We're getting steady requests from small culture and microbiology labs for a clean bench: a cabinet on wheels where filtered air falls straight down over the work, with a clear front that lifts and a UV lamp to disinfect the empty chamber between jobs. It protects the samples, not the person. Think 400 a year at a middle-of-the-range price.

People sit at it for hours, so keep the work surface below 800 mm and leave 580 mm of height for knees. They want at least 750 mm of width and 400 mm of height inside, and a front that opens 250 mm or more, moves with under 40 N and stays where it's left. The air should meet ISO 14644-1 class 5 and fall at 0.3 to 0.6 m/s, and keep doing so until the main filter's resistance has doubled. The surface must take 30 kg of equipment, have 300 lx on it and survive daily wiping with 70% ethanol. The UV has to be off before the front has risen 10 mm, whatever the software is doing.

These rooms are tight: 1.1 m of wall, 1.8 m of height, and an 850 mm doorway on the way in. Keep it under 150 kg. One person will roll it, pushing with up to 200 N at work-surface height, and it must stay parked on a level floor. It stands with its back to a wall, so one technician with hand tools must be able to change the main filter from the front without taking the blower out. Supply is 110 V, 60 Hz through a standard detachable IEC lead. Stay under 250 W, plus a US socket inside for an instrument of up to 300 W. Rooms run from 10 to 40 °C.

## Design

**What sets the sizes**

The wall space allows 1,100 mm outside and the work needs 750 mm inside. The sash, its balance and the wiring must live in what is left. Height is shared by knees, chamber, filter and blower. The hardest demand is the filter change from the front, so I settle the head first.

**Air and filter**

1. **Flow.** I choose 750 m³/h (0.208 m³/s). Over a chamber 831 mm wide and about 685 mm deep that is 0.37 m/s. At the 828 x 576 mm diffuser it is 0.44 m/s.

2. **Filter and blower.** A bought H14 filter, 780 x 560 x 69 mm, drops 110 Pa at 0.45 m/s. Through its 736 x 516 mm seat the air moves at 0.55 m/s, so it drops about 134 Pa. With some 50 Pa for the rest, the blower sees 185 Pa new and 320 Pa once the filter's drop has doubled. A backward-curved 250 mm wheel rated for 750 m³/h at 350 Pa covers that at 195 W. Ordinary axial fans of this size give much less pressure.

3. **Suction around the filter.** The blower draws through a washable prefilter in the roof into the closed head, and blows into a plenum on the filter. The space round the filter is on the suction side, so a leaking gasket feeds the blower and not the samples. The wheel hangs inside the plenum, which saves height. The plenum's flanks slope at 32°, leaving room beside it for the electronics. A slotted spreader takes out the swirl.

4. **Changing the filter.** Lifting it out through the roof would mean removing plenum and blower, 135 N of them. Dropping it into the chamber would need a removable seat and someone holding it overhead. Instead the plenum rises and the filter slides forward.
   - Six M6 bolts, reached from the chamber, pull the plenum down until steel sleeves seat. Each gasket goes from 8 to 5.3 mm, a third.
   - At 25 kPa over 46,900 mm² the gasket pushes with 1,170 N, about 195 N a bolt.
   - Ten turns back, six springs give 180 N and lift the plenum 10 mm. The gaskets recover 5.4 mm of that, so 4.6 mm stays free.
   - A filter the full 831 mm wide would leave no place for bolts and springs. At 780 mm each side has 22 mm outside the guide, enough for a 17 mm spring.

**A front that stays where it is left**

5. **Balance.** The glass is 855 x 478 x 5 mm, or 5.1 kg, and about 5.5 kg with fittings. Unbalanced, that is 54 N, over the limit. Gas springs push harder at one end of their stroke than the other, so friction would have to cover the difference. Two steel weights of 2.7 kg balance it equally over the whole 330 mm. They hang on 2 mm wire rope over acetal pulleys. Foam pads in the PVC guides supply the holding friction.

6. **Hollow walls.** Each wall is 80 mm thick and hides a 50 mm square shaft for the weight. That gives 831 mm inside and 991 mm across the walls. A 375 mm window of toughened glass in each side lets in light. The front leans back 6.5°, which gives a seated user's head more room.

7. **UV interlock.** A magnet on the sash sits 2.8 mm above a reed switch in the cover. The switch opens by 7 mm, so 4.2 mm of lift is enough. Its line must feed the UV relay's coil directly, so that no software can override it; that circuit isn't in the model yet. Opening the cover separates the two as well.

**Surfaces people touch**

8. **Worktop.** It is 1.2 mm 304 stainless at 712 mm, on three 40 x 40 x 1.5 mm tubes. With 300 N at mid-span on one tube, 300 x 831 / 4 = 62 N m. Over 2,860 mm³ that is 22 MPa, with 0.3 mm of sag. Liner and diffuser are 304 too. Exhaust slots start 19 mm above the worktop, so a small spill stays out of them. Those in the side walls open into ducts that drain downward, away from the mains wiring.

9. **Cover.** Controls, light and mains switch sit in a hinged cover over the service opening. Two 100 N gas stays hold it open at 65°, with 19.7 N m against its 14. Two screws lock it shut.

**A stand that rolls**

10. **Frame.** Two side frames and one cross frame of 40 mm steel tube join with eight M8 bolts. A one-piece welded stand would be a box of about 0.37 m³ to coat and store; these are simpler to handle. The castors are rated at 70 kg each. The usual rule lets only three of them carry the load: with bench and equipment at 155 kg, that is 52 kg each. The front pair has brakes.

11. **Wall straps.** At the very top, a forward push of about 180 N tips the braked bench when its front wheels are turned inward, and a backward one of about 215 N when its rear wheels are. Unless a bench is secured to the building, IEC 61010-1 asks it to withstand a fifth of its weight, about 245 N, from every side.
   - Two M6 eye bolts stand on the roof, 430 mm from the back, where a hand reaches them over the cover. Straps from the wall hook into them and hold the bench against a forward push. All 245 N on one eye would be 25 kg, a third of its rating for a straight pull. The straps pull across it, so get the maker's figure for that and pull-test the eye in its sheet.
   - Backward, the top would have to move over 270 mm before the bench falls, and the wall stops it sooner.
   - Two 1.5 m straps with snap hooks and cam buckles are to come in the box with two wall eyes, all still to be added to the model. These go 1.62 m up, just clear of the roof, into studs or masonry. The straps are hooked in before the bench rolls back the last metre, then pulled tight from the front.

**How it is made at 400 a year**

- Cabinet, cover and plenum: mostly 1.2 mm sheet, laser cut, folded, welded and powder coated. There are no press tools to pay for. All bends share an inside radius of one thickness.
- Liner and diffuser: punched on a turret, since they are fields of identical slots, then folded.
- Stand, bearers, shafts and weights: sawn stock, drilled or tapped. Closed tubes have vent holes for welding.
- Glass: cut, ground and drilled before it is toughened, because it can't be worked afterwards.
- Handles: sawn from an aluminium extrusion. Pulleys: turned.
- Controller bezel: injection moulded, with draft and even walls. Overlay: formed film on die-cut tape.
- Bought: blower, filters, castors, gas stays, hinges, lamps, display, switches, sensor, inlet, socket and wall straps.

**Order of assembly**

1. Weld and coat the stand frames, bolt them together and fit the castors.
2. Weld the walls, shelf, bearers and back into a shell. Coat it and bolt it to the stand.
3. Fit side panes, worktop, lamp holders, liner and ballast.
4. Set the plenum with its blower on the springs, slide in the filter and tighten the bolts.
5. Fit the electronics tray, inlet, socket, diffuser and UV lamp.
6. Lower in the sash with its guides, then fit weights, pulleys and ropes. Close panel and roof, and screw in the two strap eyes.
7. Build up the cover, hang it, connect it and fit the stays. Lay in the prefilter.
8. Test earth, leaks, airflow and interlock.

**Check against the brief**

- Height and doorway: met. 1,621 mm high over the strap eyes, about 1,650 mm with the cover open. 754 mm deep at worst, with the front brake pedals up and forward and the rear wheels trailing backward.
- Wall space: met only with the castors turned suitably. The cabinet is 996 mm wide over the rocker switch. Parked with all four castors turned to one side it takes about 1,065 mm. With a pedal turned outward on each side it takes 1,128 mm and misses the 1.1 m, so turn them forward first.
- Mass: met by estimate, 125 kg. Weigh the first one.
- Inside: met except at the socket, 831 mm between the walls and 497 mm under the diffuser. The socket at the right rear stands 23 mm into the width, and 88 mm with its flap up. That leaves 743 mm there, under the 750 mm, so the flap must be shorter. The lamp at the back hangs to 474 mm.
- Seating: met. Worktop 712 mm, knees 650 mm. One rail, 570 mm up, lies at the very back, and another crosses at foot level about 415 mm in front of the back.
- Front opening: met, 328 mm vertically.
- Sash force: estimated at 20 to 26 N, and 35 N against the stops. To be tested.
- Class 5 and evenness of flow: to be tested. At 750 m³/h the mean speed is within range, and the blower has 30 Pa in hand at double filter drop, if the 50 Pa guess is right. A new filter lets more air through: check on the blower's curve that one of its speeds keeps it under 0.6 m/s.
- 30 kg on the worktop: the bearers hold it. The sheet will dish under a single foot between bearers, so that is to be tested.
- 300 lx: needs about 170 of the lamp's 900 lm on the surface. To be tested.
- Ethanol: the wiped surfaces are stainless, glass and powder coat. Test the coating.
- UV cut-off: 4.2 mm by the switch's rating, once the relay's circuit is designed. Test each bench.
- Filter change: met in layout. Diffuser, cover and panel must be opened, but blower and roof stay.
- Power: rated 220 W at 110 V with the work light off. With everything on at once, 195 + 10 + 20 + 5 = 230 W, under 250 W but without the ballast's loss, so measure it. A C14 inlet takes the IEC lead; confirm the blower for 60 Hz. The socket's 4 A fuse allows 440 W.
- 10 to 40 °C: to be tested at the hot end.
- Rolling and parking: a 200 N push at worktop height gives 200 x 0.712 = 142 N m, and tipping takes 180 x 1.585 = 285 N m, so it stays upright; to be tested. The brakes should hold on a level floor, but not on a ramp; test their grip too.
- Price: not costed; to be done before release.

Two more weak points remain. The wall straps hold only if they are hooked in and pulled tight each time the bench is parked for use. Without them a forward push of about 180 N at the very top tips the braked bench when its front wheels are turned inward, so until then it must be pushed no higher than the worktop, and people will still push higher. To stand safely alone it needs feet about 85 mm further forward than those wheels, and 40 mm further back than the rear ones when they are turned inward; this stays open. The closed sash is not airtight.

design.py (build123d, millimetres) builds the pieces and their assembly, and ends with product, the parts list, where each made piece names the folder of its shop programs. Its other words: bodies: what moves as one, the first standing still; joins: how the copies of a body hold; joints: a tree, each at 0 in the pose drawn; stops: copies that meet at the end of a range; loops: pins that close a linkage; couples: gears, screws, belts and cables; followers: pushed along until they touch; springs: their two ends; cables: drawn only; order: each copy with the way it comes from, and how far; show: about six seconds of the product at work; carries: the load of its use; yearly: how many are made in a year; spec: the ratings, loads, sizes and flows of such a product; harnesses: wires and cables with their ends, holds and runs, cut to length. Part 1 of 3:

FILE: design.py
"""Vertical laminar flow clean bench, 39 inch, on its wheeled stand. The back lies on y = 0."""
from itertools import count
from math import cos, degrees, pi, radians, sin, tan

from build123d import *


UP, DOWN, RIGHT, LEFT, FRONT, BACK = (0, 0, 0), (180, 0, 0), (0, 90, 0), (0, -90, 0), (90, 0, 0), (-90, 0, 0)
ABOVE, BELOW = (Align.CENTER, Align.CENTER, Align.MIN), (Align.CENTER, Align.CENTER, Align.MAX)
SIDES = {"left": -1, "right": 1}
OUTWARD, INWARD = {-1: LEFT, 1: RIGHT}, {-1: RIGHT, 1: LEFT}

# Cabinet
T, BRACKET_T = 1.2, 2  # sheet; the inside radius of every bend is one thickness
HALF, POST, DEPTH, BASE, TOP, LEAN = 495.5, 80, 725, 650, 1585, 6.5
INNER, EAVE = HALF - POST, TOP - T
FACE = Location((0, -DEPTH, BASE), (-LEAN, 0, 0))  # the leaning front: x across, y into the cabinet, z up the posts
WINDOW, WINDOW_Y, WINDOW_Z, PANE_T, SEAL_W, SEAL_H = 375, -310, 972, 4, 8, 7
WORKTOP, APRON_Z, APRON_BEVEL, LINER_Y, BACK_Z = 712, 697, 12, -16, 1227
WORKTOP_GAP, LINER_GAP, WALL_FOOT, WALL_VENT = 1.5, 1, 42, 10  # silicone fills these gaps, and shims take up the liner's
SLOT_W, SLOT_L, SLOT_PITCH, SLOT_Z, LINER_SLOTS, WALL_SLOTS, WALL_SLOTS_Y = 4, 40, 10, 751, 79, 58, -365
DUCT_L, DUCT_H = 584, 131  # behind the wall's slots
BEARERS = (-100, -370, -640)
CEILING, CHAMBER, SHELF_RAIL, SHELF_APRON = 1210, 30, 15, 97  # the diffuser hangs a chamber's height under the filter shelf
SHELF = CEILING + CHAMBER
PANEL_N, PANEL_LOW, PANEL_HIGH, LEDGE, PULL, WIPER_S = 24, 547, 912, (780, 4, 12), (84, 30), 502  # service panel and sash wiper
HINGE_PAD = (62, 23)

# Stand
TUBE, TUBE_WALL, TUBE_R = 40, 1.5, 3
STAND_X, STAND_DEPTH, STAND_Z, FRAME_GAP = 473, 685, 105, 0.6
UPRIGHT_X, RAIL_Z = STAND_X - TUBE - FRAME_GAP, STAND_Z + TUBE / 2
LEG, SIDE_RAIL = BASE - STAND_Z - TUBE, STAND_DEPTH - TUBE  # between the tubes' centre lines
CAP_H, CROSS_RAIL_Z, FOOT_RAIL = 5, 590, 355
UPRIGHT = BASE - 1 - CAP_H - RAIL_Z
LEG_BOLTS, FOOT_BOLTS, TOP_BOLTS, CASTOR_SEATS = (76, LEG - 76), (105, 323), (80, SIDE_RAIL - 80), (32, SIDE_RAIL - 32)
CASTOR_H, WHEEL_D, WHEEL_W, TRAIL, PEDAL_PIN, PEDAL_SWING = 103, 65, 26, 33, (52, 0, -27), 25
TAIL, TAIL_T, TAIL_STOP, BOW_SEAT, BOW_TILT, DEAD_CENTRE = 21, 3, 14, 59, 3, 13  # the brake's toggle, from the pedal's pin
BOW_T, BOW_W, BOW_H, BOW_TIP, BOW_FLANK, BOW_BAR, NOTCH_LIP = 1, 28, 7, 3, 8, (4, 32, 8), 0.6  # its bow spring and the seats
CASTOR_BOSS, CASTOR_BOSS_L, CASTOR_TAP, CASTOR_DRILL = 18, RAIL_Z + TUBE / 2 - TUBE_WALL - CASTOR_H, 28, 32

# Sash, in the frame of the front
GLASS_T, GLASS_N, SASH_HALF, SASH_LOW, SASH_H, STROKE = 5, 10.5, 427.5, 66, 478, 330
GUIDE_N, GUIDE_W, GUIDE_D, GUIDE_WALL, GUIDE_LOW, GUIDE_L = 6.3, 11.3, 15.5, 2, 58, 872
FRICTION_PAD, FRICTION_S = (15, 12, 3), 470  # the glass covers this place over its whole stroke
HANDLE_X, HANDLE_S, HANDLE_L, HANDLE_W, HANDLE_H, HANDLE_MITRE, HANDLE_PITCH = 288, 128.5, 147, 23, 21, 58, 64
PAD_X, PAD_L, PAD_H, PAD_T = 389.5, 45, 14, 1
HANGER_S, HANGER_H, HANGER_HOLES, ROPE_N, WASHER_T, BUSH = 522, 44, (310, 392), -5, 1, 8
HANGER_FRONT, EYE_T, EYE_BARREL, EYE_L = ROPE_N - BRACKET_T / 2, 1.5, 4.5, 21
WEIGHT, WEIGHT_L, WEIGHT_TOP, SHAFT, SHAFT_LOW, SHAFT_L = 40, 210, 1451, 50, 890, 580
GLIDE, GLIDE_T, TRANSIT_DROP, TRANSIT_HOLE = 44, 4, 40, 8  # an M6 screw through wall and shaft carries each weight in transit
PULLEY_R, PULLEY_RIM, PULLEY_W, PULLEY_HUB, PULLEY_S, AXLE = 32, 35, 10, 11.6, 900, 8
KEEPER_R, KEEPER_ANGLE = PULLEY_RIM + 3, 55  # studs pass 1 from the rim and keep a slack rope in its groove
ROPE_X = INNER + T + SHAFT / 2

# Cover and controller
COVER_D, COVER_LOW, COVER_BEVEL, COVER_BEVEL_ANGLE, COVER_LIP, COVER_GAP, COVER_SWING = 69, 492, 50, 35, 26, 1.5, 65
HINGE_X, HINGE_L, HINGE_T, HINGE_HOLES = 455, 40, 4, 12
STAY_X, STAY_BALL, STAY_L, STAY_STROKE, STAY_LOW, STAY_HIGH = 476, 9, 245, 90, (-33, 690), (-15, 850)
STAY_HOLE, WASHER_M6, STOP_R, STOP_PLATE = 6.5, 1.6, 111, (40, 3, 60)
LUG_X, LUG_N, LUG_S, UNSCREWED = 470, -26, COVER_LOW + 5.5, 9 * 360  # two screws in the lip reach up through lugs on the posts
BEZEL_L, BEZEL_W, BEZEL_H, BEZEL_RIM, BEZEL_WALL, CUTOUT = 174, 80, 4, 2.5, 2, (166, 72)
SCREEN_X, SCREEN, SCREEN_BORDER, SCREEN_R, FILM_T, TAPE_T, KEY_RISE = -37.5, (64, 50), (77, 62), 4, 0.28, 0.2, 0.7
KEYS = [(45.7 + 19 * i, 1.7 + 19 * j, d) for i, j, d in ((0, 0, 19), (-1, 1, 17.5), (1, 1, 17.5), (-1, -1, 17.5), (1, -1, 17.5))]
PCB_T, KEY_BOARD, KEY_BOARD_Z, SPACER, DISPLAY_PINS = 1.6, (164, 66), -7, 15, 32
BOSSES = [(x, y) for x in (-77, 14, 77) for y in (-26, 26)]
LIGHT_X, LIGHT_N, ROCKER_AT = 295, -26, (-38.5, 648)
ROCKER_TIP, ROCKER_STEM, PLUNGER_D, PLUNGER_L, PLUNGER_SEAT = 10, (4, 4, 9.5), 2.5, 5, 0.5  # inside the mains switch
CLICK_WIRE, CLICK_D, BLADE, BLADE_TIP, FULCRUM, BLADE_ROOM = 0.35, 2.4, (4, 10, 0.4), 10, -11, 1.5  # its spring and contact blade
LIGHT_L, LIGHT_LUG = 572, 1
CONTACT, CONTACT_X, CONTACT_HOLES, MAGNET_DROP = (23, 14, 6), 432, 14, 13  # the reed switch and its magnet

# Air and electrics
# 750 m3/h falls at 0.37 m/s over the whole worktop and takes 185 Pa with a new filter, 320 Pa once the filter's drop has doubled
FILTER, FILTER_H, FILTER_RIM, FILTER_Y, FOAM, SQUEEZED = (780, 560), 69, 18, -330, 8, 5.3
FILTER_PLAY, GUIDE_H, LEAD_IN = 2, 25, (15, 20)  # a side; the guides' height; angle and length of their flare
FILTER_OPEN = tuple(size - 2 * FILTER_RIM for size in FILTER)
SEAT_OPEN = tuple(size - 4 * FILTER_PLAY for size in FILTER_OPEN)  # the gaskets stay wholly on their seats
FILTER_Z = SHELF + T + SQUEEZED
CLAMP_Z, CLAMP_T, CLAMP_X, CLAMP_PITCH, CLAMP_EDGE = FILTER_Z + FILTER_H + SQUEEZED, 3, 403.5, 250, 9
SPRING_WIRE, SPRING_D, SPRING_COILS, SPRING_FREE, PLENUM_LIFT = 1.8, 17, 16, 108, 10  # six give 180 N at that lift, against the plenum's 135
HOOD_X, HOOD_Y = ((size - FILTER_RIM) / 2 for size in FILTER)  # its walls stand over the middle of the gasket
HOOD_Z, HOOD_H, SKIRT, SLOPE, SPREADER_H = CLAMP_Z + CLAMP_T, 125, 25, 32, 12
DECK, DECK_X = HOOD_Z + HOOD_H, HOOD_X - (HOOD_H - T - SKIRT) / tan(radians(SLOPE))
THROAT, BLOWER_MOUTH, BLOWER_GAP, MOUNT_H, MOUNT_GRID, IMPELLER, IMPELLER_LOW = 280, 296, 6.2, 10, 320, 250, -90
PREFILTER, PREFILTER_H, PREFILTER_Y = (600, 440), 21, -280
DIFFUSER, DIFFUSER_Y, DIFFUSER_SLOTS, DIFFUSER_PITCH, DIFFUSER_SLOT_L = (828, 576), -340, (8, 47), (99, 12), 88
UV_Y, UV_DROP, UV_L, UV_PINS, UV_LEADS = -36, 40, 591, 12.7, 7  # between the holders of a T8 tube of 20 W with G13 caps
TRAY_SIZE, TRAY_H, POWER_BOARD, STANDOFF = (260, 150), 12, (130, 80), 10
TERMINALS = {"J1": -50, "J2": -24, "J3": 6, "J4": 27}  # first poles of mains, UV lamp, blower and cover along the power board
CONTROL_PLUG, SENSOR_PLUG, KEY_PLUG, REED_PLUG = (25, 33), (52, 26), (-40, 8), (-14, -8)  # middles of the sockets on the two boards
POWER_HOLES = [(x, y) for x in (-60, 60) for y in (-35, 35)] + [(0, 6)]
INLET_PLATE, INLET_PITCH = (79, 76), 60


def front_y(z, n=0):
    """The y of the plane n behind the posts' faces, at height z."""
    return -DEPTH + (z - BASE) * tan(radians(LEAN)) + n / cos(radians(LEAN))


def front_s(z, n=0):
    """How far up the posts that plane reaches height z."""
    return (z - BASE + n * sin(radians(LEAN))) / cos(radians(LEAN))


def on_face(x, n, s, turn=UP):
    return FACE * Location((x, n, s), turn)


def on_slope(x, y):
    """On the right flank of the plenum's hood."""
    return Location((DECK_X, y, DECK - T), (0, SLOPE, 0)) * Pos((x - DECK_X) / cos(radians(SLOPE)), 0, T)


def behind(places, grip):
    """The places of the nuts on the far side of what screws at these places clamp."""
    return [at * Location((0, 0, -grip), DOWN) for at in places]


def lay(origin, along, inward):
    """Places a tube that runs along x and has its short side toward y."""
    return Plane(origin, along, Vector(along).cross(Vector(inward))).location


def both(table):
    return table[-1] + table[1]


# Where the units sit
PANEL = on_face(302, -COVER_D, 705, FRONT)
ROCKER = on_face(HALF, *ROCKER_AT) * Plane((0, 0, 0), (0, 1, 0), (1, 0, 0)).location
TRAY = Plane((INNER - TRAY_H, -320, 1490), (0, -1, 0), (-1, 0, 0)).location
BOARD = TRAY * Location((-45, 28, STANDOFF - T))
SENSOR = TRAY * Location((80, 10, 0))
OUTLET = Plane((INNER, -75, 867), (0, -1, 0), (-1, 0, 0)).location  # NEMA 5-15R
INLET = Plane((HALF - POST / 2, 0, 689), (-1, 0, 0), (0, 1, 0)).location  # IEC 60320 C14
BALLAST = Plane((INNER, -48, 1500), (0, 0, 1), (-1, 0, 0)).location
BLOWER = Location((0, FILTER_Y, DECK + MOUNT_H))
HINGE_AXIS, HINGE_S = Vector(0, front_y(TOP), TOP + HINGE_T), front_s(TOP) + HINGE_T
PULLEYS = {s: on_face(s * ROPE_X, ROPE_N + PULLEY_R, PULLEY_S, INWARD[s]) for s in (-1, 1)}
WEIGHT_Y = PULLEYS[1].position.Y + PULLEY_R
WEIGHTS = [Location((s * ROPE_X, WEIGHT_Y, WEIGHT_TOP), (0, 0, 90 + 90 * s)) for s in (-1, 1)]
KEEPERS = {f"Pulley bracket-{k}": [on_face(s * (ROPE_X + 6 + BRACKET_T), ROPE_N + PULLEY_R + KEEPER_R * cos(a), PULLEY_S + KEEPER_R * sin(a), INWARD[s])
                                   for a in (0, radians(KEEPER_ANGLE))] for k, s in ((1, -1), (2, 1))}
PULLS = [on_face(s * 320, PANEL_N, 830, FRONT) for s in (-1, 1)]
HINGE_PADS = [Location((s * (HALF - HINGE_PAD[0] / 2), HINGE_AXIS.Y + HINGE_PAD[1] / 2, EAVE), (0, 90 - 90 * s, 0)) * Pos(0, 0, s * T / 2) for s in (-1, 1)]
HOLDERS = [Location((s * UV_L / 2, UV_Y, SHELF), (0, 0, 90 - 90 * s)) for s in (-1, 1)]
CASTORS = [Location((s * STAND_X, -TUBE / 2 - y, CASTOR_H), (0, 0, turn)) for y, turn in zip(CASTOR_SEATS[::-1], (-90, 90)) for s in (-1, 1)]
KEY_PLACES = [PANEL * Location((x, y, KEY_BOARD_Z + PCB_T)) for x, y, _ in KEYS]
PANES = [Location((s * x, WINDOW_Y, WINDOW_Z), RIGHT) for s in (-1, 1) for x in (INNER + SEAL_W / 2, HALF - SEAL_W / 2)]
STAYS = [Plane(on_face(s * (STAY_X - WASHER_M6), *STAY_HIGH).position, on_face(0, *STAY_LOW).position - on_face(0, *STAY_HIGH).position,
               (-s, 0, 0)).location for s in (-1, 1)]
STAY_SHUT = (Vector(STAY_LOW) - Vector(STAY_HIGH)).length

# Fasteners: each place lies under the head, with z pointing out of the work
FRAME_BOLTS = [Location((s * (STAND_X - TUBE / 2 - FRAME_GAP - TUBE_WALL), -TUBE / 2 - y, RAIL_Z + z), INWARD[s])
               for s in (-1, 1) for y, z in [(0, z) for z in LEG_BOLTS] + [(y, 0) for y in FOOT_BOLTS]]
BASE_BOLTS = {s: [Location((s * STAND_X, -TUBE / 2 - y, BASE - TUBE_WALL), DOWN) for y in TOP_BOLTS] for s in (-1, 1)}
CLAMP_BOLTS = [Location((s * CLAMP_X, FILTER_Y + j * CLAMP_PITCH, SHELF), DOWN) for s in (-1, 1) for j in (-1, 0, 1)]  # turned from the work zone
PILLARS = [Location((s * CLAMP_X, FILTER_Y + y, SHELF), DOWN) for s in (-1, 1) for y in (-215, -72, 72, 215)]
COVER_SCREWS = [on_face(s * LUG_X, LUG_N, COVER_LOW, DOWN) for s in (-1, 1)]
MAGNET = on_face(CONTACT_X, HANGER_FRONT, HANGER_S - MAGNET_DROP, FRONT)
MAGNET_SCREWS = [MAGNET * Pos(i * CONTACT_HOLES / 2, 0, CONTACT[2] - 1) for i in (-1, 1)]
LINER_TOP, LINER_LOW = ([Location((x, LINER_Y, z), BACK) for x in (-381, -127, 127, 381)] for z in (1219.5, 658))
LINER_SIDE = {s: [Location((s * (INNER - LINER_GAP - T), -7.5, z), INWARD[s]) for z in (718, 940, 1162)] for s in (-1, 1)}
ROOF_SIDE = {s: [Location((s * 445, y, TOP)) for y in (-30, -250, -470)] for s in (-1, 1)}
ROOF_FRONT = [Location((x, front_y(EAVE, PANEL_N) + 16, TOP)) for x in (-390, 0, 390)]
STRAP_EYES, STRAP_EYE_H = {s: [Location((s * 460, -430, TOP), (0, 0, 90))] for s in (-1, 1)}, 36  # straps from the wall hook in here
PANEL_TOP, PANEL_FOOT = ([on_face(x, PANEL_N, s, FRONT) for x in (-390, -130, 130, 390)] for s in (PANEL_HIGH - 9, PANEL_LOW + 8))
WALL_LEAF, COVER_LEAF = ({s: [Location((s * HINGE_X + i * HINGE_HOLES, HINGE_AXIS.Y + j * HINGE_HOLES, TOP + HINGE_T)) for i in (-1, 1)]
                          for s in (-1, 1)} for j in (1, -1))
PULLEY_SCREWS = {s: [on_face(s * 463, 0, PULLEY_S + k, FRONT) for k in (-12, 12)] for s in (-1, 1)}
BUFFERS, BUFFER_SEAT = [on_face(s * 425, 0, HANGER_S + HANGER_H / 2 + STROKE + 9.4, FRONT) for s in (-1, 1)], 2.8
ROPE_EYES = [on_face(s * ROPE_X, HANGER_FRONT, HANGER_S, FRONT) for s in (-1, 1)]
ROPE_SCREWS = [at * Pos(0, 0, EYE_T) for at in ROPE_EYES]
SCREWS = {  # M4 x 8, by what they fix; their seats are masked from the paint, so they earth the panels too
    "Liner": LINER_TOP + LINER_LOW + both(LINER_SIDE),
    "Roof": both(ROOF_SIDE) + ROOF_FRONT,
    "Service panel": PANEL_TOP + PANEL_FOOT,
    "Pulley bracket": both(PULLEY_SCREWS),
    "Sash buffer": [at * Pos(0, 0, BUFFER_SEAT) for at in BUFFERS],
    "Diffuser": [at * Pos(0, 0, CHAMBER + T) for at in PILLARS],
    "Inlet plate": [INLET * Location((i * INLET_PITCH / 2, j * INLET_PITCH / 2, T)) for i in (-1, 1) for j in (-1, 1)],
    "Tray": [TRAY * Location((i * (TRAY_SIZE[0] / 2 + 10), j * 55, T - TRAY_H)) for i in (-1, 1) for j in (-1, 1)],
    "Lamp holder": [at * Location((20, 0, -3), DOWN) for at in HOLDERS],
    "Outlet": [OUTLET * Location((0, j * 40, 3)) for j in (-1, 1)],
    "Ballast": [BALLAST * Location((i * 68, 0, 3)) for i in (-1, 1)],
    "Pressure sensor": [SENSOR * Location((i * 26, 0, 3)) for i in (-1, 1)],
    "Work light": [on_face(i * LIGHT_X, LIGHT_N, COVER_LOW, DOWN) for i in (-1, 1)],
}
HANDLE_SCREWS, HANGER_SCREWS = ([on_face(i * x, GLASS_N + GLASS_T + WASHER_T, s, BACK) for i in (-1, 1) for x in xs] for xs, s in (
    ((HANDLE_X - HANDLE_PITCH / 2, HANDLE_X + HANDLE_PITCH / 2), HANDLE_S), (HANGER_HOLES, HANGER_S)))
MOUNTS = [Location((i * MOUNT_GRID / 2, FILTER_Y + j * MOUNT_GRID / 2, DECK)) for i in (-1, 1) for j in (-1, 1)]
TAPS = [on_slope(310, -450), Location((CLAMP_X, -470, SHELF + T))]  # pressure over and under the filter
NUTS = {  # M4 clinch nuts, by the sheet that they are pressed into
    **{f"Outer skin {name}-1": behind(ROOF_SIDE[s] + SCREWS["Inlet plate"] * (s > 0), 2 * T) + behind(WALL_LEAF[s], HINGE_T + 2 * T)
       + behind([BUFFERS[s > 0]], T) for name, s in SIDES.items()},
    "Inner skin left-1": behind(LINER_SIDE[-1], LINER_GAP + 2 * T),
    "Inner skin right-1": behind(LINER_SIDE[1], LINER_GAP + 2 * T) + behind(SCREWS["Tray"], 2 * T) + behind(SCREWS["Outlet"] + SCREWS["Ballast"], 3 + T),
    "Shelf-1": behind(LINER_TOP + PANEL_FOOT, 2 * T) + behind(SCREWS["Lamp holder"], 3 + T) + behind(PILLARS + TAPS[1:], T),
    "Cover-1": behind(COVER_SCREWS, T),
    "Head rail-1": behind(ROOF_FRONT + PANEL_TOP, 2 * T),
    "Worktop-1": behind(LINER_LOW, 2 * T),
    "Plenum hood-1": behind(MOUNTS + TAPS[:1], T),
    "Tray-1": behind(SCREWS["Pressure sensor"], 3 + T),
    **{f"Stay arm {name}-1": behind(COVER_LEAF[s], HINGE_T + T + BRACKET_T) for name, s in SIDES.items()},
    **{f"Pulley bracket-{k}": behind(PULLEY_SCREWS[s], T + BRACKET_T) for k, s in ((1, -1), (2, 1))},
    **{f"Hanger-{k + 1}": behind(HANGER_SCREWS[2 * k:2 * k + 2], GLASS_T + 2 * WASHER_T + BRACKET_T) + behind([ROPE_EYES[k]], BRACKET_T)
       for k in (0, 1)},
}
NUTS_M6 = {**{f"Outer skin {name}-1": behind(BASE_BOLTS[s], TUBE_WALL + T) + behind(STRAP_EYES[s], 2 * T) for name, s in SIDES.items()},
           "Clamp frame-1": behind(CLAMP_BOLTS, HOOD_Z - SHELF)}
# Earth studs, on bare metal
EARTHS = [Location((INNER, y, z), LEFT) for y, z in ((-140, 1460), (-105, 1460), (-345, 1360), (-500, 1470))]  # supply, outlet, blower, cover
COVER_EARTH = on_face(HALF - T, -38, 590, LEFT)
GROMMETS = {"Inner skin right-1": [Location((INNER, -95, 1370), LEFT)], "Head rail-1": [on_face(x, PANEL_N + T, 925, FRONT) for x in (240, 280)]}
CLEAR_M4, FLOAT_M4, CLINCH_M4, CLEAR_M6, CLINCH_M6, GROMMET_HOLE = 4.5, 5.5, 5.4, 6.6, 8.7, 16


# ---------------------------------------------------------------- features

def sheet(plane, outline, flanges, t=T):
    """Base flange with edge flanges. The outline runs anticlockwise and the metal rises t above the plane.
    flanges = {edge: [(angle, length), ...]}: a positive angle folds up; sizes run to the sharp corners of the underside."""
    def setback(legs):
        return (2 * t if legs[0][0] > 0 else t) * tan(radians(abs(legs[0][0]) / 2)) if legs else 0

    points, flat = [Vector(p) for p in outline], []
    for i, p in enumerate(points):
        u, v = (p - points[i - 1]).normalized(), (points[(i + 1) % len(points)] - p).normalized()
        flat.append(p + (v * setback(flanges.get((i - 1) % len(points))) - u * setback(flanges.get(i))) / u.cross(v).Z)
    with BuildPart() as folded:
        with BuildSketch(plane):
            Polygon(*flat, align=None)
        extrude(amount=t)
        for i, legs in flanges.items():
            a, b = flat[i], flat[(i + 1) % len(flat)]
            at = plane.location * Plane((a + b) / 2, b - a, (b - a).cross(Vector(0, 0, 1))).location
            with BuildSketch(mode=Mode.PRIVATE) as section:
                Rectangle((b - a).length, t, align=(Align.CENTER, Align.MIN))
            for k, (angle, length) in enumerate(legs):
                pivot = Pos(0, 2 * t if angle > 0 else -t)
                revolve(at * section.sketch, Axis((at * pivot).position, at.x_axis.direction * -angle), abs(angle))
                at = at * pivot * Rot(-angle, 0, 0) * pivot.inverse()
                straight = length - setback(legs[k:]) - setback(legs[k + 1:])
                extrude(at * section.sketch, straight)
                at = at * Pos(0, 0, straight)
    return folded.part


def corners(x0, x1, y0, y1):
    return [(x0, y0), (x1, y0), (x1, y1), (x0, y1)]


def holes(d, places, reach=8):
    """Round holes through the wall at each place."""
    with Locations(*places):
        Cylinder(d / 2, 2 * reach, mode=Mode.SUBTRACT)


def opening(place, width, height, radius=2, reach=3):
    with BuildSketch(place) as shape:
        RectangleRounded(width, height, radius)
    extrude(shape.sketch, reach, both=True, mode=Mode.SUBTRACT)


def slots(place, counts, pitch, length=SLOT_L, width=SLOT_W):
    """A field of slots that lie along the place's x."""
    with BuildSketch(mode=Mode.PRIVATE) as slot:
        SlotOverall(length, width)
    with Locations(place):
        with GridLocations(*pitch, *counts):
            add(Solid.extrude(slot.face().moved(Pos(0, 0, -3)), (0, 0, 6)), mode=Mode.SUBTRACT)


def ring(outer, inner, t):
    with BuildPart() as frame:
        with BuildSketch():
            RectangleRounded(*outer, 2)
            RectangleRounded(*inner, 2, mode=Mode.SUBTRACT)
        extrude(amount=t)
    return frame.part


def turned(*profile):
    """A round piece from its (radius, z) profile."""
    with BuildPart() as piece:
        with BuildSketch(Plane.XZ):
            Polygon(*profile, align=None)
        revolve()
    return piece.part


def hexagon(across, z0, z1, mode=Mode.ADD):
    with BuildSketch(Plane.XY.offset(z0)) as shape:
        RegularPolygon(across / 2, 6, major_radius=False)
    extrude(shape.sketch, z1 - z0, mode=mode)


def bar(section, length, mitres=(0, 0)):
    """A length of a section in the yz plane, from x = 0; mitres shorten it toward +y."""
    with BuildPart() as piece:
        extrude(section.moved(Pos(-50, 0, 0)), length + 100, dir=(1, 0, 0))
        split(bisect_by=Plane((0, 0, 0), z_dir=(1, -tan(radians(mitres[0])), 0)))
        split(bisect_by=Plane((length, 0, 0), z_dir=(1, tan(radians(mitres[1])), 0)), keep=Keep.BOTTOM)
    return piece.part


def tube(length, mitres=(0, 0), drilled=(), size=TUBE):
    """Square steel tube; drilled lists (x, the wall's outward direction, diameter)."""
    with BuildSketch(Plane.YZ) as section:
        RectangleRounded(size, size, TUBE_R)
        RectangleRounded(size - 2 * TUBE_WALL, size - 2 * TUBE_WALL, TUBE_R - TUBE_WALL, mode=Mode.SUBTRACT)
    with BuildPart() as piece:
        add(bar(section.sketch, length, mitres))
        for x, turn, d in drilled:
            holes(d, [Location((x, 0, 0), turn) * Pos(0, 0, size / 2)])
    return piece.part


# ---------------------------------------------------------------- stand

def make_front_leg():
    return tube(LEG, (45, 45))


def make_rear_leg():
    return tube(LEG, (45, 45), [(x, UP, 11) for x in LEG_BOLTS])


def make_top_rail():
    return tube(SIDE_RAIL, (45, 45), [(x, turn, d) for x in TOP_BOLTS for turn, d in ((FRONT, CLEAR_M6), (BACK, 13))])


def make_bottom_rail(side):
    return tube(SIDE_RAIL, (45, 45), [(x, FRONT, CASTOR_BOSS) for x in CASTOR_SEATS] + [(x, UP if side > 0 else DOWN, 11) for x in FOOT_BOLTS])


def make_castor_boss():  # M12 seat; welded to the rail's lower wall, and to its upper wall through the open mitre
    with BuildPart() as boss:
        Cylinder(CASTOR_BOSS / 2, CASTOR_BOSS_L, align=ABOVE)
        holes(12, [Location()], CASTOR_TAP)
        holes(10.2, [Location()], CASTOR_DRILL)
    return boss.part


def make_upright():
    return tube(UPRIGHT, (45, 0), [(x, turn, d) for x in LEG_BOLTS for turn, d in ((FRONT, 9), (BACK, 25))])


def make_foot_rail():
    return tube(FOOT_RAIL, (0, 45), [(x - TUBE / 2, turn, d) for x in FOOT_BOLTS for turn, d in ((FRONT, 9), (BACK, 25))])


def make_low_cross_rail():
    return tube(2 * UPRIGHT_X, (45, 45))


def make_high_cross_rail():
    return tube(2 * UPRIGHT_X - TUBE, drilled=[(30, DOWN, 4)])  # vent for welding


# ---------------------------------------------------------------- cabinet

def make_outer_skin(side):  # the corner between its top and its post is welded
    foot = 65 - DEPTH  # the foot flange starts behind a relief, clear of the tool that folds the post
    outline = [(-DEPTH, BASE), (foot - T, BASE), (foot - T, BASE + 3 * T), (foot, BASE + 3 * T), (foot, BASE), (0, BASE), (0, EAVE), (front_y(EAVE), EAVE)]
    name = f"Outer skin {'right' if side > 0 else 'left'}-1"
    with BuildPart() as skin:
        add(sheet(Plane.YZ.offset(-HALF), outline, {4: [(90, WALL_FOOT)], 5: [(90, POST)], 6: [(90, 62)], 7: [(90, POST), (90, GUIDE_N - 1)]}))
        if side > 0:
            mirror(about=Plane.YZ, mode=Mode.REPLACE)
            opening(INLET, 50, 42)
        opening(Location((side * HALF, WINDOW_Y, WINDOW_Z), RIGHT), WINDOW, WINDOW, T)
        opening(on_face(side * ROPE_X, 0, PULLEY_S, FRONT), PULLEY_HUB + 2, 56)
        opening(Location((side * 450, -544, EAVE)), 70, 98)  # weight and pulley go in here
        opening(on_face(side * (STAY_X + BRACKET_T / 2), 0, HINGE_S - STOP_R / 2, FRONT), 5, STOP_R, 1, 2)  # for the stay arm's tail
        holes(CLINCH_M4, NUTS[name], 3)
        holes(CLINCH_M6, NUTS_M6[name])
        holes(CLEAR_M4, PULLEY_SCREWS[side])
    return skin.part


def make_inner_skin(side):
    seat = GUIDE_N + GUIDE_W + T  # the front edge is folded round the sash guide and welded to the post
    foot = WALL_SLOTS_Y + DUCT_L / 2 + 2 * T  # behind the duct a foot flange shuts the wall against fingers, but for a vent
    outline = [(front_y(BASE, seat), BASE), (foot - T, BASE), (foot - T, BASE + 4 * T), (foot, BASE + 4 * T), (foot, BASE + T), (-T, BASE + T),
               (-T, EAVE), (front_y(EAVE, seat + 8), EAVE), (front_y(EAVE - 4, seat), EAVE - 4)]
    name = f"Inner skin {'right' if side > 0 else 'left'}-1"
    with BuildPart() as skin:
        add(sheet(Plane.YZ.offset(-INNER - T), outline, {4: [(-90, POST - WALL_FOOT - WALL_VENT - T)], 8: [(-90, GUIDE_D), (90, seat - T)]}))
        if side > 0:
            mirror(about=Plane.YZ, mode=Mode.REPLACE)
            opening(OUTLET, 50, 50)
            holes(GROMMET_HOLE, GROMMETS[name])
            holes(4, EARTHS)
        opening(Location((side * INNER, WINDOW_Y, WINDOW_Z), RIGHT), WINDOW, WINDOW, T)
        slots(Location((side * INNER, WALL_SLOTS_Y, SLOT_Z), RIGHT), (1, WALL_SLOTS), (0, SLOT_PITCH))
        holes(CLINCH_M4, NUTS[name])
        holes(TRANSIT_HOLE, [Location((side * INNER, WEIGHT_Y, WEIGHT_TOP - TRANSIT_DROP), RIGHT)])
    return skin.part


def make_wall_duct():  # open below, with sealed seams: air and splashes leave downward, and the wall with its mains wiring stays dry
    rim = [(90, POST - WALL_FOOT - T)]
    return sheet(Plane.XY, corners(-DUCT_L / 2, DUCT_L / 2, 0, DUCT_H), {1: rim, 2: rim, 3: rim})


def make_window_lining():
    """Two of these line a window between the skins."""
    edge = WINDOW / 2 + T
    return sheet(Plane.XY.offset(-edge), corners(T - POST / 2, POST / 2 - T, T - edge, edge), {2: [(90, 2 * edge)]})


def make_pane():  # safety glass: its route sends it out to be toughened once it is finished
    with BuildPart() as pane:
        Box(WINDOW - 4, WINDOW - 4, PANE_T)
    return pane.part


SEAL = [(0, -SEAL_W / 2), (SEAL_H, -SEAL_W / 2), (SEAL_H, -PANE_T / 2), (2, -PANE_T / 2), (2, PANE_T / 2), (SEAL_H, PANE_T / 2), (SEAL_H, SEAL_W / 2), (0, SEAL_W / 2)]


def make_window_seal():
    with BuildSketch(Plane.YZ) as section:
        Polygon(*SEAL, align=None)
    return bar(section.sketch, WINDOW, (45, 45))


def make_bearer():
    return tube(2 * INNER, drilled=[(30, DOWN, 4)])


def make_worktop():
    nose = 1 - DEPTH
    bevel = Vector(APRON_BEVEL, WORKTOP - APRON_Z)
    slope = Vector(1, 0).get_angle(bevel)
    return_legs = [(slope, bevel.length), (90 - slope, APRON_Z - BASE), (90, 20)]
    with BuildPart() as top:
        add(sheet(Plane((0, 0, WORKTOP), (-1, 0, 0), (0, 0, -1)), corners(WORKTOP_GAP - INNER, INNER - WORKTOP_GAP, nose + APRON_BEVEL, LINER_Y - T),
                  {0: return_legs, 2: [(90, WORKTOP - BASE)]}))
        holes(CLINCH_M4, NUTS["Worktop-1"])
    return top.part


def make_liner():
    rim = [(90, T - LINER_Y)]
    with BuildPart() as liner:
        add(sheet(Plane((0, LINER_Y - T, 0), (-1, 0, 0), (0, 1, 0)), corners(LINER_GAP - INNER, INNER - LINER_GAP, BASE, BACK_Z - 0.5), {1: rim, 3: rim}))
        slots(Location((0, LINER_Y, SLOT_Z), (90, 0, 90)), (1, LINER_SLOTS), (0, SLOT_PITCH))
        holes(FLOAT_M4, SCREWS["Liner"], 3)
    return liner.part


def make_back_panel():
    return sheet(Plane.XZ, corners(-INNER, INNER, BACK_Z, EAVE), {0: [(90, T - LINER_Y)], 1: [(90, T - LINER_Y)], 2: [(90, 20)], 3: [(90, T - LINER_Y)]})


def make_shelf():  # carries the filter; its apron reaches down behind the sash
    with BuildPart() as shelf:
        add(sheet(Plane.XY.offset(SHELF), corners(-INNER, INNER, front_y(SHELF, PANEL_N + 2 * T), LINER_Y - 2 * T),
                  {0: [(LEAN - 90, SHELF_APRON)], 1: [(90, 20)], 2: [(-90, CHAMBER)], 3: [(90, 20)]}))
        opening(Location((0, FILTER_Y, SHELF)), *SEAT_OPEN)
        holes(CLINCH_M4, NUTS["Shelf-1"], 3)
        holes(CLEAR_M6, CLAMP_BOLTS)
        holes(12.5, [at * Pos(UV_LEADS, 0, 0) for at in HOLDERS])
    return shelf.part


def make_shelf_rail():  # under the front and the rear gasket
    return tube(2 * INNER, drilled=[(30, DOWN, 4)], size=SHELF_RAIL)


def make_filter_guide():  # a strip on edge along the filter's side, with a flared mouth and a back stop
    return sheet(Plane.XY, corners(0, FILTER[1] - 10, -GUIDE_H / 2, GUIDE_H / 2), {1: [LEAD_IN], 3: [(-90, 30)]})


def make_panel_ledge():  # the service panel stands on it while its screws are out
    return make_block(*LEDGE)


def make_head_rail():
    edge = front_y(EAVE, PANEL_N + T)
    with BuildPart() as rail:
        add(sheet(Plane((0, 0, EAVE), (-1, 0, 0), (0, 0, -1)), corners(-INNER, INNER, edge, edge + 24), {0: [(90 - LEAN, 50)]}))
        holes(CLINCH_M4, NUTS["Head rail-1"], 3)
        holes(GROMMET_HOLE, GROMMETS["Head rail-1"], 3)
    return rail.part


def make_service_panel():
    with BuildPart() as panel:
        with BuildSketch(on_face(0, PANEL_N + T, (PANEL_LOW + PANEL_HIGH) / 2, FRONT)):
            RectangleRounded(2 * INNER - 3, PANEL_HIGH - PANEL_LOW, 2)
        extrude(amount=T)
        holes(FLOAT_M4, SCREWS["Service panel"])
        for at in PULLS:
            opening(at, *PULL)
    return panel.part


def make_roof():
    with BuildPart() as roof:
        with BuildSketch(Plane.XY.offset(EAVE)):
            Polygon(*corners(-HALF, HALF, HINGE_AXIS.Y, 0), align=None)
            fillet(vertices(), 2)
        extrude(amount=T)
        opening(Location((0, PREFILTER_Y, TOP)), PREFILTER[0] + 3, PREFILTER[1] + 3)
        for at in HINGE_PADS:  # it lifts off past the hinges
            opening(at, HINGE_PAD[0] + 1, HINGE_PAD[1] + 1, 0.4)
        holes(CLEAR_M4, SCREWS["Roof"])
        holes(CLEAR_M6, both(STRAP_EYES))
    return roof.part


def make_hinge_pad():  # brings the hinge level with the roof
    with BuildPart() as pad:
        Box(*HINGE_PAD, T)
        holes(CLEAR_M4, [HINGE_PADS[1].inverse() * at for at in WALL_LEAF[1]])
    return pad.part


def make_prefilter_pan():  # its slots keep fingers from the blower
    x, y = (size / 2 + 3 for size in PREFILTER)
    depth = PREFILTER_H - T
    with BuildPart() as pan:
        add(sheet(Plane.XY, corners(-x, x, -y, y), {0: [(90, depth), (-90, 16)], 1: [(90, depth + T)], 2: [(90, depth), (-90, 16)], 3: [(90, depth + T)]}))
        slots(Location(), (5, 31), (114, 14), 104, 9)
    return pan.part


def make_inlet_plate():
    with BuildPart() as plate:
        with BuildSketch():
            RectangleRounded(*INLET_PLATE, 2)
            RectangleRounded(27.5, 32, 2, mode=Mode.SUBTRACT)  # cut-out of a fused C14 inlet
            with GridLocations(INLET_PITCH, INLET_PITCH, 2, 2):
                Circle(CLEAR_M4 / 2, mode=Mode.SUBTRACT)
            with GridLocations(40, 0, 2, 1):
                Circle(1.7, mode=Mode.SUBTRACT)
        extrude(amount=T)
    return plate.part


def make_tray():  # carries the power board and the sensor
    x, y = (size / 2 for size in TRAY_SIZE)
    foot = [(-90, TRAY_H - T), (90, 20)]
    with BuildPart() as tray:
        add(sheet(Plane.XY.offset(-T), corners(T - x, x - T, -y, y), {1: foot, 3: foot}))
        for d, places in (CLEAR_M4, SCREWS["Tray"]), (CLINCH_M4, NUTS["Tray-1"]), (4.2, [BOARD * Pos(*p) for p in POWER_HOLES]):
            holes(d, [TRAY.inverse() * at for at in places], 12)
    return tray.part


# ---------------------------------------------------------------- air path

# To change the filter, take down the diffuser and back the six clamp bolts off ten turns: springs lift the plenum, and the filter slides out
# between its guides through the service opening. Whatever leaks past a gasket goes back to the blower's suction side.

def make_blower_gasket():  # soft polyurethane, 3.5 kPa as squeezed: it pushes no more than the blower weighs
    return ring((BLOWER_MOUTH,) * 2, (THROAT,) * 2, FOAM)


def make_clamp_frame():
    with BuildPart() as frame:
        add(ring((2 * (CLAMP_X + CLAMP_EDGE), FILTER[1] + 2 * FILTER_PLAY), SEAT_OPEN, CLAMP_T).moved(Pos(0, FILTER_Y, CLAMP_Z)))
        holes(CLINCH_M6, NUTS_M6["Clamp frame-1"])
        opening(TAPS[1] * Pos(CLAMP_EDGE, 0, 0), 32, 20, 4, HOOD_H)  # for the hose
    return frame.part


def make_plenum_hood():
    flank = [(-SLOPE, (HOOD_X - DECK_X) / cos(radians(SLOPE))), (SLOPE - 90, SKIRT)]
    with BuildPart() as hood:
        add(sheet(Plane.XY.offset(DECK - T), corners(-DECK_X, DECK_X, FILTER_Y - HOOD_Y, FILTER_Y + HOOD_Y), {1: flank, 3: flank}))
        opening(Location((0, FILTER_Y, DECK)), THROAT, THROAT)
        holes(CLINCH_M4, NUTS["Plenum hood-1"])
    return hood.part


def make_plenum_end():
    half = [(HOOD_X + T, 0), (HOOD_X + T, SKIRT + T), (DECK_X + T, HOOD_H)]
    with BuildPart() as end:
        with BuildSketch():
            Polygon(*half, *[(-x, y) for x, y in half[::-1]], align=None)
        extrude(amount=T)
    return end.part


def make_spreader():  # takes the swirl out of the air, so that the whole filter gets the same pressure
    with BuildPart() as spreader:
        Box(2 * HOOD_X, 2 * HOOD_Y, T, align=ABOVE)
        slots(Location(), (8, 22), (90, 22), 80, 10)
    return spreader.part


SLEEVE = (12, 2.5, CLAMP_Z - SHELF - T)  # diameter, wall, length: it limits the gaskets' squeeze to a third


def make_clamp_sleeve():
    return make_washer(SLEEVE[0] - 2 * SLEEVE[1], SLEEVE[0], SLEEVE[2])


def make_lifting_spring():
    return make_washer(SPRING_D - 2 * SPRING_WIRE, SPRING_D, SLEEVE[2])


def make_diffuser():
    x, y = (size / 2 for size in DIFFUSER)
    lip = [(90, CHAMBER - SHELF_RAIL)]
    with BuildPart() as diffuser:
        add(sheet(Plane.XY.offset(CEILING - T), corners(-x, x, DIFFUSER_Y - y, DIFFUSER_Y + y), {0: lip, 2: lip}))
        holes(CLEAR_M4, SCREWS["Diffuser"])
        slots(Location((0, DIFFUSER_Y, CEILING)), DIFFUSER_SLOTS, DIFFUSER_PITCH, DIFFUSER_SLOT_L)
    return diffuser.part


# ---------------------------------------------------------------- sash

def make_sash():  # safety glass: its route sends it out to be toughened once it is finished
    with BuildPart() as sash:
        with BuildSketch():
            RectangleRounded(2 * SASH_HALF, SASH_H, 2)
            with Locations(*SASH_HOLES):
                Circle(BUSH / 2 + 0.25, mode=Mode.SUBTRACT)  # nylon bushes keep the screws off the glass
        extrude(amount=GLASS_T)
    return sash.part


SASH = on_face(0, GLASS_N + GLASS_T, SASH_LOW + SASH_H / 2, FRONT)
SASH_HOLES = [tuple((SASH.inverse() * at).position)[:2] for at in HANDLE_SCREWS + HANGER_SCREWS]
GUIDE = [(0, -GUIDE_W / 2), (GUIDE_D, -GUIDE_W / 2), (GUIDE_D, GUIDE_W / 2), (0, GUIDE_W / 2), (0, GUIDE_W / 2 - GUIDE_WALL),
         (GUIDE_D - GUIDE_WALL, GUIDE_W / 2 - GUIDE_WALL), (GUIDE_D - GUIDE_WALL, GUIDE_WALL - GUIDE_W / 2), (0, GUIDE_WALL - GUIDE_W / 2)]


def make_sash_guide():
    with BuildPart() as guide:
        with BuildSketch():
            Polygon(*GUIDE, align=None)
            fillet(vertices().group_by(Axis.X)[-1], 1.5)
        extrude(amount=GUIDE_L)
    return guide.part


def make_friction_pad():  # skinned foam that presses the glass onto its guide and keeps the sash where it is left
    with BuildPart() as pad:
        Box(*FRICTION_PAD, align=ABOVE)
    return pad.part


def handle_section():
    """A flat foot, hollow flanks and a bead; y stands off the glass."""
    with BuildSketch(Plane.YZ) as section:
        with BuildLine():
            Polyline((0, 0), (0, HANDLE_W / 2), (2, HANDLE_W / 2))
            RadiusArc((2, HANDLE_W / 2), (HANDLE_H - 7, 3), -13)
            ThreePointArc((HANDLE_H - 7, 3), (HANDLE_H - 3, 4), (HANDLE_H, 0))
            Line((HANDLE_H, 0), (0, 0))
        make_face()
        mirror(about=Plane.XZ)
    return section.sketch


HANDLE_TAP = 11  # drilled depth of the two M4 threads


def make_handle():
    with BuildPart() as handle:
        add(bar(handle_section(), HANDLE_L, (HANDLE_MITRE, HANDLE_MITRE)).moved(Pos(-HANDLE_L / 2, 0, 0)))
        holes(4, [Location((i * HANDLE_PITCH / 2, 0, 0), FRONT) for i in (-1, 1)], HANDLE_TAP - 2)
        holes(3.3, [Location((i * HANDLE_PITCH / 2, 0, 0), FRONT) for i in (-1, 1)], HANDLE_TAP)
    return handle.part


def make_handle_pad():  # keeps the metal off the glass
    with BuildPart() as pad:
        with BuildSketch():
            RectangleRounded(HANDLE_L - 2, HANDLE_W - 2, 1)
            with GridLocations(HANDLE_PITCH, 0, 2, 1):
                Circle(CLEAR_M4 / 2, mode=Mode.SUBTRACT)
        extrude(amount=PAD_T)
    return pad.part


PAD = [(n, front_s(WORKTOP, GLASS_N + n) - SASH_LOW) for n in (-2, GLASS_T + 2)] + [
    (GLASS_T + 2, PAD_H - 2), (GLASS_T, PAD_H - 2), (GLASS_T, 0), (0, 0), (0, PAD_H - 2), (-2, PAD_H - 2)]  # its sole lies flat on the worktop


def make_corner_pad():
    with BuildPart() as pad:
        with BuildSketch(Plane.YZ):
            Polygon(*PAD, align=None)
        extrude(amount=PAD_L / 2, both=True)
    return pad.part


def make_hanger():  # reaches round the post to the rope
    step = GLASS_N - WASHER_T - HANGER_FRONT - BRACKET_T
    with BuildPart() as hanger:
        add(sheet(Plane.XY, corners(HANGER_HOLES[0] - 12, 412, -HANGER_H / 2, HANGER_H / 2), {1: [(90, step), (-90, 40)]}, BRACKET_T))
        holes(CLINCH_M4, [*[Pos(x, 0, 0) for x in HANGER_HOLES], Pos(ROPE_X, 0, step)])
        holes(2.3, [Pos(CONTACT_X + i * CONTACT_HOLES / 2, j * MAGNET_DROP, step) for i in (-1, 1) for j in (-1, 1)])
    return hanger.part


def make_weight_shaft():
    return tube(SHAFT_L, drilled=[(WEIGHT_TOP - TRANSIT_DROP - SHAFT_LOW, UP, TRANSIT_HOLE)], size=SHAFT)

def square_plate(size, t, hole):
    with BuildPart() as plate:
        with BuildSketch():
            RectangleRounded(size, size, TUBE_R)
            Circle(hole / 2, mode=Mode.SUBTRACT)
        extrude(amount=t)
    return plate.part


def make_shaft_floor():  # a weight without its rope stands here, and is hooked out by its eye
    return square_plate(SHAFT, BRACKET_T, 4)


def make_weight_glide():  # keeps the steel off the shaft
    return square_plate(GLIDE, GLIDE_T, CLEAR_M6)


WEIGHT_TAP = 16
WEIGHT_HOLES = [Location(), Location((0, 0, -WEIGHT_L), DOWN), Location((WEIGHT / 2, 0, -TRANSIT_DROP), RIGHT)]


def make_counterweight():
    with BuildPart() as weight:
        Box(WEIGHT, WEIGHT, WEIGHT_L, align=BELOW)
        holes(6, WEIGHT_HOLES, WEIGHT_TAP - 4)
        holes(5, WEIGHT_HOLES, WEIGHT_TAP)
    return weight.part


GROOVE, PULLEY_BOSS, PULLEY_BORE = 3, 20, 8.1  # for 2 mm wire rope and the shoulder of an ISO 7379 screw


def make_pulley():
    with BuildPart() as pulley:
        Cylinder(PULLEY_RIM, PULLEY_W)
        Cylinder(PULLEY_BOSS / 2, PULLEY_HUB)
        Cylinder(PULLEY_BORE / 2, PULLEY_HUB, mode=Mode.SUBTRACT)
        with BuildSketch(Plane.XZ):
            with Locations((PULLEY_R - 1 + 5, 0)):
                SlotOverall(10, GROOVE)
        revolve(mode=Mode.SUBTRACT)
    return pulley.part


def make_pulley_bracket():
    axle_height = ROPE_N + PULLEY_R - T
    half = [(21, 0), (21, 12), (38, 44), (38, 54), (8, 70)]
    with BuildPart() as bracket:
        add(sheet(Plane.YZ, [(-21, 0), *half, *[(-y, z) for y, z in half[:0:-1]]], {0: [(90, 24)]}, BRACKET_T))
        holes(6.2, [Location((0, 0, axle_height), RIGHT)])
        holes(4, [Location((0, 0, axle_height), (k * KEEPER_ANGLE, 0, 0)) * Location((0, 0, KEEPER_R), RIGHT) for k in (-1, 0, 1)])
        holes(CLINCH_M4, [PULLEY_BRACKETS[1].inverse() * at for at in PULLEY_SCREWS[1]])
    return bracket.part


PULLEY_BRACKETS = [on_face(s * (ROPE_X + 6), T, PULLEY_S, (-90, 0, 90 - 90 * s)) for s in (-1, 1)]


# ---------------------------------------------------------------- cover

COVER_NOSE = COVER_LOW + COVER_BEVEL * cos(radians(COVER_BEVEL_ANGLE))


def make_cover():
    with BuildPart() as cover:
        add(sheet(Plane(FACE * Plane((0, -COVER_D, 0), (-1, 0, 0), (0, 1, 0)).location), corners(T - HALF, HALF - T, COVER_NOSE, front_s(TOP, -COVER_D)),
                  {0: [(COVER_BEVEL_ANGLE, COVER_BEVEL), (90 - COVER_BEVEL_ANGLE, COVER_LIP)], 2: [(90 - LEAN, COVER_D - 1)]}))
        opening(PANEL, *CUTOUT)
        holes(CLEAR_M4, both(COVER_LEAF) + SCREWS["Work light"])
        holes(CLINCH_M4, NUTS["Cover-1"], 3)
    return cover.part


def make_cover_lug():
    with BuildPart() as lug:
        add(sheet(Plane.XY, corners(-12, 12, LUG_N - 8, 0), {2: [(90, 22)]}, BRACKET_T))
        slots(Pos(0, LUG_N, 0), (1, 1), (0, 0), 10, FLOAT_M4)
    return lug.part


def make_cover_end(side):
    outline = [(-COVER_D, COVER_NOSE), (COVER_BEVEL * sin(radians(COVER_BEVEL_ANGLE)) - COVER_D, COVER_LOW), (-COVER_GAP, COVER_LOW),
               (-COVER_GAP, front_s(TOP) - 4), (-COVER_GAP - 5, front_s(TOP, -COVER_GAP - 5)), (-COVER_D, front_s(TOP, -COVER_D))]
    with BuildPart() as end:
        add(sheet(Plane(FACE * Plane.YZ.offset(-HALF).location), outline, {2: [(90, 9)]}))
        if side > 0:
            mirror(about=Plane.YZ, mode=Mode.REPLACE)
            holes(20, [ROCKER])
    return end.part


def make_stay_bracket():
    ball = -STAY_LOW[0]
    half = [(50, 0), (50, 10), (20, 20), (12, ball + 12)]
    with BuildPart() as bracket:
        add(sheet(Plane.YZ, [(-50, 0), *half, *[(-y, z) for y, z in half[:0:-1]]], {0: [(90, 20)]}, BRACKET_T))
        holes(STAY_HOLE, [Location((0, 0, ball), RIGHT)])
    return bracket.part


def make_stop_plate():  # behind the post, where the stay arm's tail lands
    with BuildPart() as plate:
        Box(*STOP_PLATE, align=(Align.CENTER, Align.CENTER, Align.MAX))
    return plate.part


def make_stay_arm(side):  # welded to the cover's top and front; its tail hooks behind the post and stops the open cover
    def at(n, s, swing=0):
        return tuple(HINGE_AXIS + (on_face(0, n, s).position - HINGE_AXIS).rotate(Axis.X, swing))[1:]

    front, rim, (_, y, z) = T - COVER_D, HINGE_S - STOP_R, HINGE_AXIS
    root, tip = (at(T + STOP_PLATE[1], s, COVER_SWING) for s in (rim + 2, rim - 11))
    outline = [at(front, rim - 34), at(front + 12, rim - 34), at(-27, rim + 6), at(0, rim + 2), root, tip, (tip[0] + 9, tip[1] + 15),
               (y - 4, z - 30), (y - 4, EAVE), (front_y(EAVE, front + 4), EAVE), at(front, front_s(EAVE, front) - 12)]
    with BuildPart() as arm:
        add(sheet(Plane.YZ.offset(-STAY_X - BRACKET_T), outline, {8: [(90, 44)]}, BRACKET_T))
        holes(STAY_HOLE, [on_face(-STAY_X, *STAY_HIGH, RIGHT)])
        holes(CLINCH_M4, NUTS["Stay arm left-1"], 3)
        if side > 0:
            mirror(about=Plane.YZ, mode=Mode.REPLACE)
    return arm.part


FILM_Z, FILM = BEZEL_H - 0.4, (BEZEL_L - 2 * BEZEL_RIM - 0.4, BEZEL_W - 2 * BEZEL_RIM - 0.4)
BEZEL_BACK = FILM_Z - BEZEL_WALL


def make_bezel():
    with BuildPart() as bezel:
        with BuildSketch():
            RectangleRounded(BEZEL_L, BEZEL_W, 3)
        extrude(amount=BEZEL_H, taper=1)
        fillet(faces().sort_by(Axis.Z)[-1].edges(), 1)
        with BuildSketch(Plane.XY.offset(FILM_Z - TAPE_T)):
            RectangleRounded(BEZEL_L - 2 * BEZEL_RIM, BEZEL_W - 2 * BEZEL_RIM, 0.5)
        extrude(amount=1, mode=Mode.SUBTRACT)
        with BuildSketch():
            RectangleRounded(BEZEL_L - 2 * BEZEL_WALL, BEZEL_W - 2 * BEZEL_WALL, 1)
        extrude(amount=BEZEL_BACK, taper=1, mode=Mode.SUBTRACT)
        with Locations(*[(x, j * (CUTOUT[1] / 2 - 0.9), BEZEL_BACK) for x in (-60, 60) for j in (-1, 1)]):
            Box(12, 1.4, 3, align=BELOW)  # ribs that locate it in the cover
        with Locations(*[(i * (CUTOUT[0] / 2 - 0.9), 0, BEZEL_BACK) for i in (-1, 1)]):
            Box(1.4, 12, 3, align=BELOW)
        with Locations(*[(x, y, KEY_BOARD_Z + PCB_T) for x, y in BOSSES]):
            Cone(2.9, 3.05, BEZEL_BACK - KEY_BOARD_Z - PCB_T, align=ABOVE)
            fillet(edges().filter_by_position(Axis.Z, BEZEL_BACK - 0.01, BEZEL_BACK + 0.01).filter_by(Plane.XY), 0.5)
            Cone(1.2, 1.1, BEZEL_BACK - KEY_BOARD_Z - PCB_T + 0.7, align=ABOVE, mode=Mode.SUBTRACT)
        opening(Pos(SCREEN_X, 0, FILM_Z), *SCREEN, 1)
        holes(12, [Pos(x, y, FILM_Z) for x, y, _ in KEYS], 3)
    return bezel.part


def make_overlay_tape():  # double-sided spacer film that seals the overlay all round the screen and the keys
    with BuildPart() as tape:
        with BuildSketch():
            RectangleRounded(*FILM, 0.5)
            with Locations((SCREEN_X, 0)):
                RectangleRounded(*SCREEN_BORDER, SCREEN_R, mode=Mode.SUBTRACT)
        extrude(amount=TAPE_T)
        for x, y, d in KEYS:
            holes(d, [Pos(x, y, 0)])
    return tape.part


def make_overlay():  # one unbroken film over screen and keys
    with BuildPart() as film:
        with BuildSketch():
            RectangleRounded(*FILM, 0.5)
        extrude(amount=FILM_T)
        for x, y, d in KEYS:  # embossed keys
            with Locations((x, y, FILM_T)):
                Cone(d / 2, d / 2 - KEY_RISE, KEY_RISE, align=ABOVE)
            with Locations((x, y, 0)):
                Cone(d / 2, d / 2 - KEY_RISE, KEY_RISE, align=ABOVE, mode=Mode.SUBTRACT)
    return film.part


def board(size, mounting):
    with BuildPart() as pcb:
        Box(*size, PCB_T, align=ABOVE)
        holes(3.2, [Pos(*p) for p in mounting])
    return pcb.part


def make_key_board():
    return board(KEY_BOARD, BOSSES)


def make_power_board():
    return board(POWER_BOARD, POWER_HOLES)


CASE_Z = KEY_BOARD_Z - SPACER - T


def make_controller_case():  # its legs clamp the cover against the bezel
    x, y, leg = KEY_BOARD[0] / 2 + 1, CUTOUT[1] / 2 + 3, [(90, -T - CASE_Z)]
    with BuildPart() as case:
        add(sheet(Plane.XY.offset(CASE_Z), corners(-x, x, -y, y), {0: leg, 2: leg}))
        holes(3.2, [Pos(*p, CASE_Z) for p in BOSSES])
        opening(Pos(-31, 0, CASE_Z), 66, 44, 4)
    return case.part


# ---------------------------------------------------------------- bought units

def make_castor_head():
    with BuildPart() as head:
        Cylinder(6, 25, align=ABOVE)
        hexagon(19, -8, 0)
        add(turned((0, -8), (20, -8), (25, -11), (25, -14), (6, -14), (6, -21.4), (10, -21.4), (10, -23.4), (0, -23.4)))
    return head.part


AXLE_AT = Location((TRAIL, 0, WHEEL_D / 2 - CASTOR_H), FRONT)
